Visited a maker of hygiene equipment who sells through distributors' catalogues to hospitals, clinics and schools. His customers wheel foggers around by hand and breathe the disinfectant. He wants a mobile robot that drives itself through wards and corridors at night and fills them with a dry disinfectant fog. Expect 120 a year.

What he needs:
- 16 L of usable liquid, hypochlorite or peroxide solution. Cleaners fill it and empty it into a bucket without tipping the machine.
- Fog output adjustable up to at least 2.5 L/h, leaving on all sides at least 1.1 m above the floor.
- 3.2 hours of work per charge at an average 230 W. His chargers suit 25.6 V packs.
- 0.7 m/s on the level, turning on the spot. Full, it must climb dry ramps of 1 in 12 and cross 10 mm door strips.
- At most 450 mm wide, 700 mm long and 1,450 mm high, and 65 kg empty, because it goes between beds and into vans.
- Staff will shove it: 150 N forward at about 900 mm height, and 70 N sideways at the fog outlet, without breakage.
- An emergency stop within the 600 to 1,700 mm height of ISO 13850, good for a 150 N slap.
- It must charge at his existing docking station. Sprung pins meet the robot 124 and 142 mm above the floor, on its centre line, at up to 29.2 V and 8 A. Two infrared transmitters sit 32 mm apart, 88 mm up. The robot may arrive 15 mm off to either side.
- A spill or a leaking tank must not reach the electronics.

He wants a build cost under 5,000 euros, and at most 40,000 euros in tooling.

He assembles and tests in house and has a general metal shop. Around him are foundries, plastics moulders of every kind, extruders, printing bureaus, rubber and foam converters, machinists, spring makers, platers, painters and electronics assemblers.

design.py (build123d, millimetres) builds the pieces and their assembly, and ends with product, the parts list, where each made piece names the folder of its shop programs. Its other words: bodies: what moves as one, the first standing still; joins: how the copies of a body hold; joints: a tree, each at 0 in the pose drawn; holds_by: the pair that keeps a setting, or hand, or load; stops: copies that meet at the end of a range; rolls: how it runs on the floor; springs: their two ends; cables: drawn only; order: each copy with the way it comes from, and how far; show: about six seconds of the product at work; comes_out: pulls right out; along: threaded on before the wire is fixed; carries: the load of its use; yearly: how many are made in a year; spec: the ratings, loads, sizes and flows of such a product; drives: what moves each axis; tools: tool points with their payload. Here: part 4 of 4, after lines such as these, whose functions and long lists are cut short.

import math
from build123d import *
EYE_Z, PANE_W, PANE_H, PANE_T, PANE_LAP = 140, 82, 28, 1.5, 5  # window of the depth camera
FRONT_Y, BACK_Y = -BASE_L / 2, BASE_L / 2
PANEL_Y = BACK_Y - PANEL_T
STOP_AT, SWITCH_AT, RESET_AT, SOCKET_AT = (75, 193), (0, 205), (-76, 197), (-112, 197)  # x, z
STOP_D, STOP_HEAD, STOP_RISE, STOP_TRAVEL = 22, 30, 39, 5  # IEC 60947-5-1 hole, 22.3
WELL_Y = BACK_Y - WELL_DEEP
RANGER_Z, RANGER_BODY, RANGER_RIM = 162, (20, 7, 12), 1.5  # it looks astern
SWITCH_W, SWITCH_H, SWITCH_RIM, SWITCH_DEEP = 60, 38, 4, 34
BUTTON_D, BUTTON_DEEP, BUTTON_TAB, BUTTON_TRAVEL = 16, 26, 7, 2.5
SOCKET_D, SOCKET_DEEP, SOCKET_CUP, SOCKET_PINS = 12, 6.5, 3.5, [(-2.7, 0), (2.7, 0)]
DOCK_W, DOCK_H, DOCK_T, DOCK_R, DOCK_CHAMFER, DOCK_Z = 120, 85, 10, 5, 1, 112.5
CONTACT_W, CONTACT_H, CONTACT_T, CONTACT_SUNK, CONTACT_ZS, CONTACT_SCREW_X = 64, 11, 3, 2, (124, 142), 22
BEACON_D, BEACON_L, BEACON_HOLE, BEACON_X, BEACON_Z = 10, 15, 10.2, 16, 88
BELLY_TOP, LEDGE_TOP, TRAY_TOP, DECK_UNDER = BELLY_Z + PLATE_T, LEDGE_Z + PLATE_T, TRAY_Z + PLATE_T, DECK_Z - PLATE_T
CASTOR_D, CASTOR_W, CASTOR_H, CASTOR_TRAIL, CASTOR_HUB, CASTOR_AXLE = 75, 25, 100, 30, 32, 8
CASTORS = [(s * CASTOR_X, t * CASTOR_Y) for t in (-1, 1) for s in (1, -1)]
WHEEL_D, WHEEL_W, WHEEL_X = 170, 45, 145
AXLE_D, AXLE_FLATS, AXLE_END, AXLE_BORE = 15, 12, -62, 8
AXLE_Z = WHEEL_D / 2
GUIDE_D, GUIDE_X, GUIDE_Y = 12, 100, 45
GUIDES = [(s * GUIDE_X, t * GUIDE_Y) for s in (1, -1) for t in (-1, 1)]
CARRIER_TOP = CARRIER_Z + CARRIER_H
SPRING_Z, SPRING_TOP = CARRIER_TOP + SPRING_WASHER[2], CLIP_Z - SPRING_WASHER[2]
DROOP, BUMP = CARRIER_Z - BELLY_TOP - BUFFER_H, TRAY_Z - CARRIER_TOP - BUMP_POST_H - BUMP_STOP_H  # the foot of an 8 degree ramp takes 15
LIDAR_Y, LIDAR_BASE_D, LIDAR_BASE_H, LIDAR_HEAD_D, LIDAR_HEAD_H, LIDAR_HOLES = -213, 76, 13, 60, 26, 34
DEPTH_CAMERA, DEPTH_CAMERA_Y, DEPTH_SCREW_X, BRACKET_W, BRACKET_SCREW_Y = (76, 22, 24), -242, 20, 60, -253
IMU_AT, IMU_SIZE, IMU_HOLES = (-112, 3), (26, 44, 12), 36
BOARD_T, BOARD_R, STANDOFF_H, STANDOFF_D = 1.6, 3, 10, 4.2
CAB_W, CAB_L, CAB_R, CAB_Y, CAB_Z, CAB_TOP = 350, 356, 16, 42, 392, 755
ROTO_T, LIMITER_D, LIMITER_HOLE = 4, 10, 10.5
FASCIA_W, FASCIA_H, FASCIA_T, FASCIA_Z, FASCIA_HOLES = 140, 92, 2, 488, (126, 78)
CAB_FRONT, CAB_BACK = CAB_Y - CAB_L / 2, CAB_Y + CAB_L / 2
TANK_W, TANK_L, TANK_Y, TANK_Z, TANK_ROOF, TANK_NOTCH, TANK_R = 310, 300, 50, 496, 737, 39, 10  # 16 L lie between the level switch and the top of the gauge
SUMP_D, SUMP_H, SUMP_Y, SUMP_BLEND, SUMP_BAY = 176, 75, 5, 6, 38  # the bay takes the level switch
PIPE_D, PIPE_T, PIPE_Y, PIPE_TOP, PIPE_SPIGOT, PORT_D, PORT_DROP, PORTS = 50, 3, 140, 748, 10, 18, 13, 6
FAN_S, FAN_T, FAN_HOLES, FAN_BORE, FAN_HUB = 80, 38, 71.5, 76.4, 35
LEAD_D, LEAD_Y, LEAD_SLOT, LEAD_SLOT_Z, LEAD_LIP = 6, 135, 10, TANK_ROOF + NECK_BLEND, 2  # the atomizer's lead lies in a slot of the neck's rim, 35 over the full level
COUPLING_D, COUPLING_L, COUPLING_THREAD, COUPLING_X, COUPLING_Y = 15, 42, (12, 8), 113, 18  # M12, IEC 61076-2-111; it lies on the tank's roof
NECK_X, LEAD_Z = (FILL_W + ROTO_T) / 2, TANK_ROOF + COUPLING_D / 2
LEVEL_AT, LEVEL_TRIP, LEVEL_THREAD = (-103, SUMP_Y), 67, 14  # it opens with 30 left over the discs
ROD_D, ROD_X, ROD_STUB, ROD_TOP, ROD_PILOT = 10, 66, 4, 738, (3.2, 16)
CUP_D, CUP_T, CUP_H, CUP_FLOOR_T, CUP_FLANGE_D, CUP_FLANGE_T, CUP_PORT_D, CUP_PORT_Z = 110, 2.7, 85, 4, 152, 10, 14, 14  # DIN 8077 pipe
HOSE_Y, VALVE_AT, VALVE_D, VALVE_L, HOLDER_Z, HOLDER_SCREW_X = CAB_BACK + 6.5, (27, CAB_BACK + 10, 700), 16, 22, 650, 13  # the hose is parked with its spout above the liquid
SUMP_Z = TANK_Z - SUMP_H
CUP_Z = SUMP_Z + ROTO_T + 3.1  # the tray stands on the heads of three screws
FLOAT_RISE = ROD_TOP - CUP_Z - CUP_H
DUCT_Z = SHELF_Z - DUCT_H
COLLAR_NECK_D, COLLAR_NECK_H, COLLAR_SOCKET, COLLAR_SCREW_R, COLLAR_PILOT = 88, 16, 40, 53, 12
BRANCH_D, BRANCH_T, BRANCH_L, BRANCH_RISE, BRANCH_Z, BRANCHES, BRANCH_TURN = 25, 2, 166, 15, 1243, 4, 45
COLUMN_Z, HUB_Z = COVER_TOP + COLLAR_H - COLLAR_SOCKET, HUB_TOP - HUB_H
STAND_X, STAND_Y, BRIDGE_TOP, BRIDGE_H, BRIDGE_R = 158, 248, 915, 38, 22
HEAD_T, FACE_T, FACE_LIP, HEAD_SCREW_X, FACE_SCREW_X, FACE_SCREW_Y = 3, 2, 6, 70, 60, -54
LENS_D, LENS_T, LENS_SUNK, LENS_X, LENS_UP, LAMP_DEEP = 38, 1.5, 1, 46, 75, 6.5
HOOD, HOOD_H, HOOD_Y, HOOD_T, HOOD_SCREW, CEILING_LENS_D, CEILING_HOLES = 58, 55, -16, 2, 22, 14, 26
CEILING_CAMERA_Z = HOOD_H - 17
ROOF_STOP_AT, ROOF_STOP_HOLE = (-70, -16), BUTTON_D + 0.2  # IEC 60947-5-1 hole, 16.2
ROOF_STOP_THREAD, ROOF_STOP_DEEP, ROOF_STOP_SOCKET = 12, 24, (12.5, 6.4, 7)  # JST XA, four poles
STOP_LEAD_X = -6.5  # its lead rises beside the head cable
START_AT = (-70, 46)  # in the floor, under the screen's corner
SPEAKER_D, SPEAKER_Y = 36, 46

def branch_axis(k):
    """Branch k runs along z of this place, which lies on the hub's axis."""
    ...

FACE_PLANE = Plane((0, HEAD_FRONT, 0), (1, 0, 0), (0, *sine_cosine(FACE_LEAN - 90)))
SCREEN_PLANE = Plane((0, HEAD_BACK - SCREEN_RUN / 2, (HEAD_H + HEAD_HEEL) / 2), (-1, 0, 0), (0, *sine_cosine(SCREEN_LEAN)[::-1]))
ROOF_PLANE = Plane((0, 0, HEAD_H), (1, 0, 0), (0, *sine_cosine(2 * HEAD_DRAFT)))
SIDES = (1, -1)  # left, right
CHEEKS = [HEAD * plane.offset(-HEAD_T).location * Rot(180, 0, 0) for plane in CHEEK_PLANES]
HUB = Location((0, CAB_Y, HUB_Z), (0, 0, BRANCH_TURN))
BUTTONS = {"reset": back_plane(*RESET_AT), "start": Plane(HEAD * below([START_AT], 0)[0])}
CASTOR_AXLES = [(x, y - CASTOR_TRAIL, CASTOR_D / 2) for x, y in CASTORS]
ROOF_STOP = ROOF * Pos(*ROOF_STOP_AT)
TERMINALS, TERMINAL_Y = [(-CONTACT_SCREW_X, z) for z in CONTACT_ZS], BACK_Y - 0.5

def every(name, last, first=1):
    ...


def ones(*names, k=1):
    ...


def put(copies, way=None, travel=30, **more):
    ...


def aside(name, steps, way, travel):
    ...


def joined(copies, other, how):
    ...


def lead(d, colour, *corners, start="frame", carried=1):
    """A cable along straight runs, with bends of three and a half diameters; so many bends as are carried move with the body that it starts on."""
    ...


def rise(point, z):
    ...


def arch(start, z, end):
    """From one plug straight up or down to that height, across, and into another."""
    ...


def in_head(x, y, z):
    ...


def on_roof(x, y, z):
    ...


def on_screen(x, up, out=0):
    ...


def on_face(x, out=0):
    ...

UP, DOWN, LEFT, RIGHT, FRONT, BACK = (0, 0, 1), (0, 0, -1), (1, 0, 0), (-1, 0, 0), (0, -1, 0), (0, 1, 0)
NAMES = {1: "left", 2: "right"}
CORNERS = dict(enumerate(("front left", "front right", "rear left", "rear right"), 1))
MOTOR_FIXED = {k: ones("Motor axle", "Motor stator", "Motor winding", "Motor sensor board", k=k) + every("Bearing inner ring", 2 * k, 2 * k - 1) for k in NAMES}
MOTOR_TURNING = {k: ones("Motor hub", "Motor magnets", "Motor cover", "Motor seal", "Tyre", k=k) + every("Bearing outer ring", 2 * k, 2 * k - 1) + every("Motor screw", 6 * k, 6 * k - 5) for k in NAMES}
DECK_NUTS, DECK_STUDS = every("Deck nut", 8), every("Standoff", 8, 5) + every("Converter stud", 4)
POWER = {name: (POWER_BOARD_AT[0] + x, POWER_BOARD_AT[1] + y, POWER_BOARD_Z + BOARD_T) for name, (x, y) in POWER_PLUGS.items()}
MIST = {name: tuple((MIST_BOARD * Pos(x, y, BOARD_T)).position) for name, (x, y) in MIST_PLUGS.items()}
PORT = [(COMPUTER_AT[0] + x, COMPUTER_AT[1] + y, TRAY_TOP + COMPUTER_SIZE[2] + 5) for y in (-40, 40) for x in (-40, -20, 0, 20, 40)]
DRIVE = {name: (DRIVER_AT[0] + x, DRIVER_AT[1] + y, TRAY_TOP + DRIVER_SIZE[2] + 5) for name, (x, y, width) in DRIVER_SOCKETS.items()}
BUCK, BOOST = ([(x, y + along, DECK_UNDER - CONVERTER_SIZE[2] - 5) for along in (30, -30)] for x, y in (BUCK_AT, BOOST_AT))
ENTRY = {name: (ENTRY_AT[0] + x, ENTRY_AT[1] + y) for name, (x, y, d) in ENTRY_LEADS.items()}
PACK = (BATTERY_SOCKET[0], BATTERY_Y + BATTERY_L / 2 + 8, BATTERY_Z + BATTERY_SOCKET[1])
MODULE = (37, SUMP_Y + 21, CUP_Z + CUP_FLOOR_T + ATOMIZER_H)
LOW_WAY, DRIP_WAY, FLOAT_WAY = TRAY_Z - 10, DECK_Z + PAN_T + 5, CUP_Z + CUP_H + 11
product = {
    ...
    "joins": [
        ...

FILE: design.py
        *[[f"Stand gusset-{k}", f"Upright-{3 - k}", "weld"] for k in NAMES],
        *joined(["Standpipe-1", "Drain outlet-1", *every("Guide rod", 2)], "Tank-1", "weld"), *joined(ones("Baffle", "Splash guard"), "Standpipe-1", "weld"),
        *joined(ones("Tray floor", "Tray flange"), "Atomizer tray-1", "weld"), ["Downpipe-1", "Drip pan-1", "weld"],
        # Self-clinching parts: the sheet flows into their undercut, and they are pressed in before it is coated
        *joined(every("Panel nut", 2), "Chassis floor-1", "press"), *joined(every("Wall nut", 4), "Chassis wall-2", "press"), *joined(every("Wall nut", 8, 5), "Chassis wall-1", "press"),
        *joined(every("Standoff", 4) + every("Unit nut", 8), "Electronics plate-1", "press"), *joined(DECK_NUTS + DECK_STUDS + every("Side nut", 4) + every("Panel nut", 4, 3), "Deck-1", "press"),
        *joined(every("Bracket nut", 2), "Camera bracket-1", "press"), *joined(every("Nose standoff", 2), "Slot floor-1", "press"), *joined(every("Battery nut", 2), "Battery tray-1", "press"),
        *joined(every("Duct stud", 2), "Tank shelf-1", "press"), *joined(every("Head nut", 2), "Head plate-1", "press"),
        *joined(every("Fascia insert", 4), "Cabinet-1", "press"), ["Column key-1", "Collar-1", "press"],
        ["Knob-1", "Knob shaft-1", "press"], *joined(ones("Main switch", "Range sensor"), "Rear panel-1", "snap"), ["Socket insert-1", "Charge socket-1", "crimp"],
        *joined(ones("Atomizer plug", "Atomizer socket"), "Tank-1", "rests"),
        # Rubber, foam and hose are stretched on by hand
        *joined(every("Float ring", 2), "Atomizer tray-1", "press"), *[[f"Droop buffer-{k}", f"Guide post-{k}", "press"] for k in range(1, 5)],
        ["Drain hose-1", "Drain outlet-1", "press"], ["Drain hose-1", "Drain valve-1", "press"], *joined(every("Hose clip", 2), "Drain hose-1", "crimp"),
        # Foam, panes, screen, speaker and antennas stick by adhesive film; collar and camera hood are bedded in silicone; the PVC has solvent cement
        ["Battery pad-1", "Battery tray-1", "glue"], ["Battery pad-2", "Battery clamp-1", "glue"], ["Cover gasket-1", "Tank cover-1", "glue"], ["Duct seal-1", "Fan duct-1", "glue"],
        ["Camera pane-1", "Left wall-1", "glue"], ["Hood pane-1", "Camera hood-1", "glue"], ["Collar-1", "Tank cover-1", "glue"], *joined(["Column-1", *every("Branch", BRANCHES)], "Outlet hub-1", "glue"),
        *joined(["Screen-1", "Speaker-1", *every("Antenna", 2)], "Head shell-1", "glue"), *joined(every("Eye lens", 2) + every("Eye lamp", 2), "Head face-1", "glue"),
    ],
    "joints": [
        *[{"name": f"{NAMES[k]} suspension", "type": "slide", "on": "frame", "moves": f"{NAMES[k]} carrier", "at": [s * GUIDE_X, GUIDE_Y, CARRIER_TOP], "axis": UP, "range": [-DROOP, BUMP]} for k, s in zip(NAMES, SIDES)],
        *[{"name": f"{NAMES[k]} wheel", "type": "hinge", "on": f"{NAMES[k]} carrier", "moves": f"{NAMES[k]} wheel", "at": [s * WHEEL_X, 0, AXLE_Z], "axis": LEFT} for k, s in zip(NAMES, SIDES)],
        *[{"name": f"{corner} swivel", "type": "hinge", "on": "frame", "moves": f"{corner} fork", "at": [*CASTORS[k - 1], CASTOR_H], "axis": UP} for k, corner in CORNERS.items()],
        *[{"name": f"{corner} castor", "type": "hinge", "on": f"{corner} fork", "moves": f"{corner} castor", "at": CASTOR_AXLES[k - 1], "axis": LEFT} for k, corner in CORNERS.items()],
        {"name": "lidar", "type": "hinge", "on": "frame", "moves": "lidar head", "at": [0, LIDAR_Y, TRAY_TOP + LIDAR_BASE_H], "axis": UP},
        {"name": "fan", "type": "hinge", "on": "frame", "moves": "fan rotor", "at": [0, PIPE_Y, DUCT_Z], "axis": UP},
        {"name": "mist knob", "type": "hinge", "on": "frame", "moves": "knob", "at": [0, CAB_FRONT, FASCIA_Z], "axis": BACK, "range": [-150, 150]},
        # Each stop's head latches at the end of its stroke; a twist frees the rear one, a pull the one on the roof
        {"name": "stop button", "type": "slide", "on": "frame", "moves": "stop head", "at": [STOP_AT[0], WELL_Y, STOP_AT[1]], "axis": FRONT, "range": [0, STOP_TRAVEL]},
        {"name": "roof stop button", "type": "slide", "on": "frame", "moves": "roof stop head", "at": list(ROOF_STOP.position), "axis": list(-ROOF_PLANE.z_dir), "range": [0, STOP_TRAVEL]},
        *[{"name": f"{name} button", "type": "slide", "on": "frame", "moves": f"{name} button", "at": list(plane.origin), "axis": list(-plane.z_dir), "range": [0, BUTTON_TRAVEL]} for name, plane in BUTTONS.items()],
        {"name": "float", "type": "slide", "on": "frame", "moves": "float", "at": [ROD_X, SUMP_Y, CUP_Z + CUP_H], "axis": UP, "range": [0, FLOAT_RISE], "holds_by": "load"},
        {"name": "drain valve", "type": "hinge", "on": "frame", "moves": "valve plug", "at": list(VALVE_AT), "axis": FRONT, "range": [0, 90]},
        {"name": "column", "type": "slide", "on": "frame", "moves": "column", "at": [0, CAB_Y, COLUMN_Z], "axis": UP, "range": [0, COLLAR_SOCKET / 2], "comes_out": True, "holds_by": ["O-ring-1", "Column-1"]},
    ],
    "stops": [
        *[{"joint": f"{side} suspension", "at": -DROOP, "between": [f"Wheel carrier-{k}", f"Droop buffer-{2 * k - 1}"]} for k, side in NAMES.items()],
        *[{"joint": f"{side} suspension", "at": BUMP, "between": [f"Bump stop-{k}", "Electronics plate-1"]} for k, side in NAMES.items()],
        {"joint": "float", "at": 0, "between": ["Atomizer screw-1", "Tank-1"]}, {"joint": "float", "at": FLOAT_RISE, "between": ["Tray flange-1", "Rod tie-1"]},
        {"joint": "column", "at": 0, "between": ["Column-1", "Collar-1"]},
    ],
    "springs": [{"copy": f"Spring-{k}", "from": ["frame", [x, y, SPRING_TOP]], "to": [("left" if x > 0 else "right") + " carrier", [x, y, SPRING_Z]]} for k, (x, y) in enumerate(GUIDES, 1)],
    "drives": [
        *[{"joint": f"{side} wheel", "by": [f"Motor stator-{k}", f"Motor magnets-{k}"], "rated": 6, "peak": 18, "speed": 540, "brake": False} for k, side in NAMES.items()],
        {"joint": "lidar", "by": ["Lidar base-1", "Lidar head-1"], "rated": 0.005, "peak": 0.015, "speed": 3600, "brake": False},
        {"joint": "fan", "by": ["Fan frame-1", "Fan rotor-1"], "rated": 0.01, "peak": 0.02, "speed": 44400, "brake": False},
    ],
    "tools": [{"on": "Tank-1", "at": [0, TANK_Y, TANK_Z + 105], "payload_kg": 17.5}],
    "carries": [{"on": ["Tank-1"], "newtons": 175}],
    "rolls": {"along": FRONT, "wheels": [*[[f"{side} wheel", f"Tyre-{k}"] for k, side in NAMES.items()], *[[f"{corner} castor", f"Castor wheel-{k}"] for k, corner in CORNERS.items()]]},
    # Rails. 25.6 V, 30 A: battery, power board, main switch with breaker, and back to the board. Behind the switch, fuse 5 A: logic converter, stop buttons, the wheel driver's logic.
    #   Behind relays K1 and K2 in series: wheel driver (fuse 25 A) and mist board (fuse 10 A); D4 returns the braking current when they are open.
    #   Two stop channels each pass one closed contact of the rear stop (J5) and one of the roof stop (J12) in series, so either button, or a pulled plug, opens both.
    #   Each channel feeds a latch of its own, which only its pole of the reset button sets: K3 holds K1, and K5 holds K2 and the driver's enable input.
    #   The precharge runs through both latches, and the computer reads each.
    #   12 V 5 A: logic converter, for computer and screen. 36 V 5 A: atomizer converter. 5 V: the computer's USB ports; the mist board's own regulator.
    #   29.2 V in, ahead of the main switch: 4 A by the charge socket, through diodes and a 5 A fuse; or 8 A by the dock contacts, through an ideal diode, relay K4 and a 10 A fuse.
    #   The computer closes K4 by a transistor while it reads the dock's voltage, ahead of the diode: off a live dock, contacts and reading are dead even with K4 closed.
    #   The robot doesn't drive with the charger plugged in.
    # Loads. Hub motors with Hall sensors and encoders: wheel driver, one lead through each axle. They have no friction brake: after a stop their shorted windings
    #   halt the robot on the level, and leave it creeping on a ramp. With the main switch off the short is lifted, and 14 N push the full robot away.
    #   Lidar, depth camera, inertial unit, range sensor, beacon eyes: computer. Ceiling camera, speaker, lamps, antennas, start button: the screen, which the head cable joins to the computer.
    #   Fan, atomizer converter, knob, level switch: mist board; when the tank runs dry it shuts the atomizer off and tells the computer.
    #   Their serial link runs at 3.3 V: the mist board shifts the levels, and takes no current from the link while a stop has it switched off.
    # No two sockets of a board take the same plug. The rear panel's leads arch high enough for it to come 150 away before they are unplugged.
    # Each cable holds all the cores of its load and ends in the plug that fits its socket; cores, plugs and ties aren't drawn
    "cables": [
        *[lead(6, "black", (s * (WHEEL_X + AXLE_END + 6), 0, AXLE_Z), (s * 60, 0, AXLE_Z), (s * 60, 62, AXLE_Z), (s * 98, 78, 110), (s * 98, 78, 275), rise(DRIVE[side], 275), DRIVE[side], start=f"{side} carrier")
          for side, s in zip(NAMES.values(), SIDES)],
        lead(7, "red", PACK, (PACK[0], 222, PACK[2]), (PACK[0], 222, 275), rise(POWER["battery"], 275), POWER["battery"]),
        lead(7, "red", (SWITCH_RIM - SWITCH_W / 2, 246, SWITCH_AT[1]), (-55, 246, SWITCH_AT[1]), (-55, 246, 330), rise(POWER["switch"], 330), POWER["switch"]),
        lead(6, "red", *arch(POWER["driver"], 290, DRIVE["supply"])),
        lead(2.5, "yellow", *arch(POWER["enable"], 268, DRIVE["enable"])),
        lead(5, "red", *arch(POWER["mist"], 340, MIST["supply"])),
        lead(4, "red", *arch(POWER["logic"], 300, BUCK[1])),
        lead(4, "yellow", *arch(BUCK[0], 315, PORT[4])),
        lead(3.5, "black", (0, LIDAR_Y, TRAY_TOP), (0, LIDAR_Y, LOW_WAY), (95, -200, LOW_WAY), (120, -120, LOW_WAY), (120, 45, LOW_WAY), (109, 71, LOW_WAY), (109, 71, 285), rise(PORT[3], 285), PORT[3]),
        lead(3.5, "black", (0, DEPTH_CAMERA_Y, EYE_Z), (0, -215, EYE_Z), (100, -205, 150), (125, -110, LOW_WAY), (125, 52, LOW_WAY), (110, 78, LOW_WAY), (110, 78, 295), rise(PORT[2], 295), PORT[2]),
        lead(3, "green", *arch(DRIVE["bus"], 275, PORT[0])),
        lead(3, "black", *arch((*IMU_AT, TRAY_TOP + IMU_SIZE[2]), 283, PORT[1])),
        lead(4, "yellow", (STOP_AT[0] - 19, WELL_Y - 39, STOP_AT[1]), (40, WELL_Y - 39, STOP_AT[1]), *arch((40, 228, STOP_AT[1]), 344, POWER["stop"])),
        # The roof stop's lead, 4 x 0.34 mm2, is drawn through the middle post after the head cable, whose plug needs the grommets' whole bore
        lead(4.5, "black", POWER["roof stop"], rise(POWER["roof stop"], 315), (0, 180, 315), (STOP_LEAD_X, STAND_Y, 315), in_head(STOP_LEAD_X, 0, 30),
             on_roof(*ROOF_STOP_AT, -80), on_roof(*ROOF_STOP_AT, -ROOF_STOP_DEEP)),
        *[lead(3, colour, (16 - CONTACT_SCREW_X, TERMINAL_Y - 2, z), (6, TERMINAL_Y - 2, z), (6, 240, z), *arch((x, 215, z + 25), top, tuple(Vector(POWER["dock"]) + (0, side, 0))))
          for colour, z, x, top, side in (("black", CONTACT_ZS[0], -8, 295, -2.75), ("red", CONTACT_ZS[1], -14, 290, 2.75))],
        lead(4, "red", (SOCKET_AT[0], PANEL_Y - SOCKET_DEEP - SOCKET_CUP, SOCKET_AT[1]), *arch((SOCKET_AT[0], 232, SOCKET_AT[1]), 305, POWER["charger"])),
        lead(3, "grey", *arch(POWER["signal"], 280, PORT[5])),
        lead(3, "grey", (RESET_AT[0], BACK_Y - BUTTON_DEEP - BUTTON_TAB, RESET_AT[1]), *arch((RESET_AT[0], 224, RESET_AT[1]), 315, POWER["reset"])),
        lead(2, "grey", (0, BACK_Y - RANGER_BODY[2], RANGER_Z), (0, 245, RANGER_Z), *arch((22, 220, RANGER_Z + 12), 300, PORT[7])),
        *[lead(2, "grey", (x, BACK_Y + DOCK_T - BEACON_L, BEACON_Z), (x, 254, BEACON_Z), (x, 254, 150), *arch((way, 215, 165), top, PORT[8]))
          for x, way, top in ((-BEACON_X, 104, 290), (BEACON_X, 108, 294))],
        lead(3, "grey", PORT[9], rise(PORT[9], 352), *[(x, 215, 352) for x in (60, MIST["link"][0])], rise(MIST["link"], 352), MIST["link"]),
        lead(8, "black", PORT[6], rise(PORT[6], 310), (0, STAND_Y, 345), in_head(0, 0, 41), on_screen(0, 0)),
        lead(3, "black", on_screen(0, 35), on_screen(0, 35, 25), on_roof(0, HOOD_Y, -20), on_roof(0, HOOD_Y, CEILING_CAMERA_Z - BOARD_T)),
        lead(2, "grey", on_screen(-60, 10), on_screen(-60, 10, 25), in_head(-60, 15, 42), in_head(*START_AT, 42), in_head(*START_AT, BUTTON_DEEP + BUTTON_TAB)),
        lead(2, "red", on_screen(30, -15), on_screen(30, -15, 12), in_head(0, SPEAKER_Y - 5, 32), in_head(0, SPEAKER_Y - 5, HEAD_T + 14)),
        *[lead(2, "blue", on_screen(x, 20), on_screen(x, 20, 20), on_face(x, 20), on_face(x)) for x in (-LENS_X, LENS_X)],
        *[lead(1.2, "black", on_screen(s * 78, 0), on_screen(s * 78, 0, 45), tuple((place * Pos(0, 0, 0.8)).position)) for s, place in zip(SIDES, CHEEKS)],
        lead(5, "red", *arch(MIST["converter"], 328, BOOST[0])),
        # The leads to the tank hang down into the drip pan before they rise to the gland
        lead(LEAD_D, "black", *arch(BOOST[1], 325, rise(ENTRY["atomizer"], 450)), (122, 65, 450), (122, 65, DRIP_WAY + 5), (122, 10, DRIP_WAY + 5), (153, -80, 450), (153, -80, LEAD_Z),
             (COUPLING_X, -36, LEAD_Z), (COUPLING_X, COUPLING_Y - COUPLING_L, LEAD_Z)),

        lead(2.5, "red", *arch(MIST["fan"], 357, rise(ENTRY["fan"], 445)), (62, PIPE_Y + 12, DUCT_Z - 18), (FAN_S / 2, PIPE_Y + 12, DUCT_Z - 18)),
        lead(3, "grey", *arch(MIST["level"], 346, rise(ENTRY["level"], 435)), *arch((54, 110, 435), DRIP_WAY, (*LEVEL_AT, SUMP_Z + ROTO_T - LEVEL_THREAD))),
        # The knob's lead has a loop of 150, to be drawn out with the fascia
        lead(3, "grey", *arch(MIST["knob"], 335, rise(ENTRY["knob"], 442)), (75, 92, 442), (75, 92, DRIP_WAY), (85, -60, DRIP_WAY), (-90, -105, DRIP_WAY), (-90, -110, 440), (0, -110, 440),
             (0, CAB_FRONT + 4, FASCIA_Z - 16)),
        # The atomizer's own lead hangs in a loop beside the float as that rises; with cover and rod tie off it is unplugged, and lifts out with the float
        lead(LEAD_D, "black", MODULE, rise(MODULE, FLOAT_WAY), (58, 92, FLOAT_WAY), (68, LEAD_Y, 515), (68, LEAD_Y, LEAD_Z), (124, LEAD_Y, LEAD_Z),
             (124, 100, LEAD_Z), (COUPLING_X, 72, LEAD_Z), (COUPLING_X, COUPLING_Y + COUPLING_L, LEAD_Z), start="float", carried=2),
    ],
    "order": [
        put("Chassis floor-1"), put(every("Panel nut", 2), FRONT, 10), put(every("Castor nut", 16), UP, 10),
        *aside("left chassis wall", [put("Chassis wall-1"), put(every("Wall nut", 8, 5), DOWN, 10)], LEFT, 40),
        *aside("right chassis wall", [put("Chassis wall-2"), put(every("Wall nut", 4), DOWN, 10)], RIGHT, 40),
        put("Battery tray-1", UP, 100), put(every("Battery nut", 2), FRONT, 10), put("Battery pad-1", UP, 100), put(every("Castor pad", 4), DOWN, 80),
        *[put(ones("Castor plate", "Castor fork", "Castor wheel", k=k), DOWN, 80) for k in CORNERS],
        *[put(every("Castor bolt", last, last - 7), path=[[0, 0, -37], [0, out, 0]]) for last, out in ((8, -120), (16, 120))],
        put(every("Guide post", 4), UP, 170), put(every("Guide washer", 4), DOWN), put(every("Guide screw", 4), DOWN), put(every("Droop buffer", 4), UP, 170),
        *[step for k, side in NAMES.items() for step in aside(f"{side} carrier", [
            put(f"Wheel carrier-{k}"), put(every("Guide bush", 2 * k, 2 * k - 1), UP, 65), put(f"Bump post-{k}", UP), put(f"Bump stop-{k}", UP)], UP, 150)],
        # With the carrier down on its buffers, a finger's 29 N press each spring below its clip
        put(every("Spring washer", 4), UP, 100), put(every("Spring", 4), UP, 100), put(every("Spring washer", 8, 5), UP), put(every("Spring clip", 4), RIGHT, 20),
        *aside("depth camera", [put("Camera bracket-1"), put(every("Bracket nut", 2), UP, 50), put("Depth camera-1", FRONT), put(every("Camera screw", 2), BACK)], UP, 100), put(every("Bracket screw", 2), DOWN, 120),
        *aside("electronics", [
            put("Electronics plate-1"), put(every("Standoff", 4) + every("Unit nut", 8), DOWN), *[put(copy, UP) for copy in every("Motor grommet", 2)],
            put(ones("Lidar base", "Lidar head"), UP), put(every("Lidar screw", 4), DOWN),
            put(ones("Wheel driver", "Computer", "Inertial unit", "Power board"), UP, 50), put(every("Unit screw", 8) + every("Sensor screw", 2) + every("Board screw", 4), UP, 50),
            put(every("Deck post", 4), UP, 50), put(every("Post screw", 4), DOWN)], UP, 60),
        put(every("Guide washer", 8, 5), UP), put(every("Plate screw", 8) + every("Guide screw", 8, 5), UP),
        *[put(MOTOR_FIXED[k] + MOTOR_TURNING[k], DOWN, 190) for k in NAMES], put(every("Axle cap", 2), DOWN, 90), put(every("Cap screw", 4), DOWN, 100),
        *aside("shell", [
            put("Left wall-1"), *aside("slot floor", [put("Slot floor-1"), put(every("Nose standoff", 2), UP)], RIGHT, 370),
            put("Slot ceiling-1", RIGHT, 370), put("Nose top-1", UP, 50), put("Right wall-1", RIGHT, 60), put("Camera pane-1", FRONT)], UP, 300),
        put(every("Nose screw", 2), DOWN, 230),
        *aside("deck", [
            put("Deck-1"), put(DECK_NUTS, DOWN, 40), put(DECK_STUDS, UP), put(every("Panel nut", 4, 3), path=[[0, -5, 0], [0, 0, -40]]),
            *[put(every("Side nut", 2 * k, 2 * k - 1), path=[[-5 * s, 0, 0], [0, 0, -40]]) for k, s in zip(NAMES, SIDES)],
            put("Head grommet-1", UP), put(ones("Logic converter", "Atomizer converter", "Mist board"), DOWN, 40),
            put(every("Converter nut", 4) + every("Board screw", 8, 5), DOWN, 50), put(every("Shelf post", 4), UP), put(every("Post screw", 12, 9), DOWN)], UP, 50),
        put(every("Post screw", 8, 5), UP), put(every("Side screw", 2), LEFT), put(every("Side screw", 4, 3), RIGHT), put(every("Side shim", 2), UP, 40), put(every("Post stud", 4), UP),
        *aside("drip pan", [put("Drip pan-1"), put("Downpipe-1", DOWN)], UP, 360), put("Deck gland-1", UP), put("Deck gland nut-1", path=[[0, 0, -45], [0, 160, 0]]),
        *aside("shelf", [
            put("Tank shelf-1"), put(every("Duct stud", 2), UP),
            *aside("fan", [put("Fan duct-1"), put("Duct seal-1", UP), put(ones("Fan frame", "Fan rotor"), DOWN), put(every("Fan screw", 4), DOWN, 70)], DOWN, 30),
            put(every("Duct washer", 2), DOWN, 80), put(every("Duct nut", 2), DOWN, 80),
            *aside("tank", [
                put("Tank-1"), *aside("air pipe", [put("Standpipe-1"), put("Baffle-1", UP), put("Splash guard-1", UP, 60)], UP, 280), put(every("Guide rod", 2), UP, 340),
                put("Drain outlet-1", DOWN), put("Gauge backing-1", FRONT), put("Level gauge-1", FRONT),
                *[put(f"Fitting nut-{k}", path=[[0, 55, 0], [0, 0, 200]]) for k in (1, 2)],
                put("Level switch-1", path=[[0, 0, 100], [40, 60, 0], [0, 0, 260]]), put("Fitting nut-3", DOWN, 50),
                *aside("float", [
                    put("Atomizer tray-1"), put("Tray floor-1", DOWN), put("Tray flange-1", UP), put("Float ring-1", DOWN, 90), put("Float ring-2", DOWN, 90),
                    put("Atomizer-1", UP, 90), put(every("Atomizer screw", 3), DOWN)], UP, 340),
                put("Rod tie-1", UP), put(every("Rod screw", 2), UP, 50), put("Lead grommet-1", UP), put(ones("Atomizer plug", "Atomizer socket"), UP)], UP, 120),
            *aside("drain", [put("Drain hose-1"), put("Hose clip-1", FRONT), put("Hose clip-2", UP), put(ones("Drain valve", "Valve plug"), UP)], BACK, 200)], UP, 100),
        put(every("Cabinet post", 4), UP, 270),
        put("Battery-1", BACK, 470), *aside("battery clamp", [put("Battery clamp-1"), put("Battery pad-2", FRONT)], BACK, 110), put(every("Battery screw", 2), BACK, 110),
        *aside("rear panel", [
            put("Rear panel-1"), put("Stop well-1", FRONT),
            *aside("dock", [
                put("Dock plate-1"), put(every("Dock contact", 2) + every("Beacon eye", 2), BACK), put(every("Contact screw", 4), BACK), put(every("Contact spacer", 4), FRONT),
                put(every("Contact washer", 4) + every("Beacon nut", 2), FRONT), *[put(ones("Ring terminal", "Terminal sleeve", k=k), FRONT) for k in (1, 2)], put(every("Contact nut", 4), FRONT)], BACK, 30),
            put(every("Dock screw", 4), FRONT), put(ones("Stop body", "Stop head"), BACK, 50), put("Stop nut-1", FRONT), put("Stop contacts-1", FRONT),
            put(ones("Main switch", "Range sensor"), BACK, 50), put(ones("Push button", "Button cap"), BACK, 50), put("Button nut-1", FRONT, 60),
            put(ones("Charge socket", "Socket insert", "Socket pins"), FRONT, 60), put("Socket nut-1", BACK, 50)], BACK, 100),
        put(every("Panel screw", 4), BACK),
        *aside("cabinet", [put("Cabinet-1"), put(every("Fascia insert", 4), FRONT)], UP, 380), put("Hose holder-1", RIGHT), put("Holder screw-1", BACK),
        *aside("fascia", [put("Fascia-1"), put(ones("Potentiometer", "Knob shaft"), BACK), put("Potentiometer nut-1", FRONT), put("Knob-1", FRONT)], FRONT, 30), put(every("Fascia screw", 4), FRONT),
        put(every("Compression limiter", 4), UP),
        *aside("cover", [put("Tank cover-1"), put("Cover gasket-1", DOWN), put("Collar-1", UP), put("Column key-1", BACK, 12), put(every("Collar screw", 4), DOWN), put("O-ring-1", UP)], UP, 40), put(every("Cover screw", 4), UP, 60),
        {"group": "stand", "steps": [put("Stand sole-1"), put([*every("Upright", 2), "Middle post-1"], UP), put("Stand gusset-1", LEFT), put("Stand gusset-2", RIGHT),
                                     put("Bridge channel-1", UP), put("Bridge cap-1", UP, 50)]},
        put("@stand", path=[[0, 0, 5], [0, 80, 0]]), put(every("Stand screw", 8), UP),
        *aside("head", [
            put("Head shell-1"), put("Speaker-1", path=[[0, 0, 8], [0, -160, 0]]), put(every("Antenna", 2), FRONT, 120),
            *aside("ceiling camera", [put("Camera hood-1"), put("Hood pane-1", ROOF_PLANE.z_dir), put("Ceiling camera-1", -ROOF_PLANE.z_dir, 70), put(every("Hood screw", 2), -ROOF_PLANE.z_dir, 70)], UP, 30),
            put(every("Hood screw", 4, 3), -ROOF_PLANE.z_dir, 140), put(ones("Roof stop body", "Roof stop head"), ROOF_PLANE.z_dir, 45),
            put("Button nut-3", path=[list(-34 * ROOF_PLANE.z_dir), [0, -80, 0]]),
            put(ones("Push button", "Button cap", k=2), DOWN, 45), put("Button nut-2", path=[[0, 0, 32], [0, -140, 0]]),
            put("Screen-1", SCREEN_PLANE.z_dir, 40)], UP, 30),
        {"group": "head plate", "steps": [put("Head plate-1"), put(every("Head nut", 2), UP), put("Head grommet-2", UP)]}, put("@head plate", path=[[0, 0, 8], [0, -110, 0]]),
        put(every("Head screw", 2), DOWN, 60),
        *aside("face", [put("Head face-1"), put(every("Eye lamp", 2), -FACE_PLANE.z_dir, 40), put(every("Eye lens", 2), FACE_PLANE.z_dir)], FRONT, 50), put(every("Face screw", 2), DOWN),
        *aside("column", [put("Column-1"), put("Outlet hub-1", UP), *[put(f"Branch-{k + 1}", Plane(HUB * branch_axis(k)).z_dir) for k in range(BRANCHES)]], UP, 50),
    ],
    "show": [
        {"move": {"roll": -150, "lidar": 720}, "seconds": 1},
        {"move": {**{f"{corner} swivel": 180 for corner in CORNERS.values()}, "mist knob": 140, "float": 200, "lidar": 1440}, "seconds": 1.5},
        {"move": {"roll": 450, "lidar": 3240, "fan": 3600}, "seconds": 2.5, "steady": True},
        {"move": {"roll": 550, "left suspension": 8, "right suspension": 8, "lidar": 3600, "fan": 4320}, "seconds": 0.5},
        {"move": {"roll": 650, "left suspension": 0, "right suspension": 0, "mist knob": 0, "lidar": 3960, "fan": 5040}, "seconds": 0.5},
    ],
    "spec": {"grams": 50000, "volts": 25.6, "watts": 230, "run_hours": 3.2,
             "loads": [{"on": "Bridge cap-1", "newtons": 150, "way": FRONT}, {"on": "Outlet hub-1", "newtons": 70, "way": LEFT}, {"on": "Stop head-1", "newtons": 150, "way": FRONT},
                       {"on": "Roof stop head-1", "newtons": 150, "way": DOWN}],
             "flows": [{"of": "air", "bar": 0.002, "in": [0, PIPE_Y, DUCT_Z + 10], "out": list((HUB * branch_axis(0) * Pos(0, 0, BRANCH_L)).position), "bore": 12},
                       {"of": "water", "bar": 0.03, "in": [0, SUMP_Y, SUMP_Z + 2], "out": list(rise(VALVE_AT, VALVE_AT[2] + VALVE_L)), "open": {"drain valve": 90}, "shut": {"drain valve": 0}, "bore": 5}]},
}
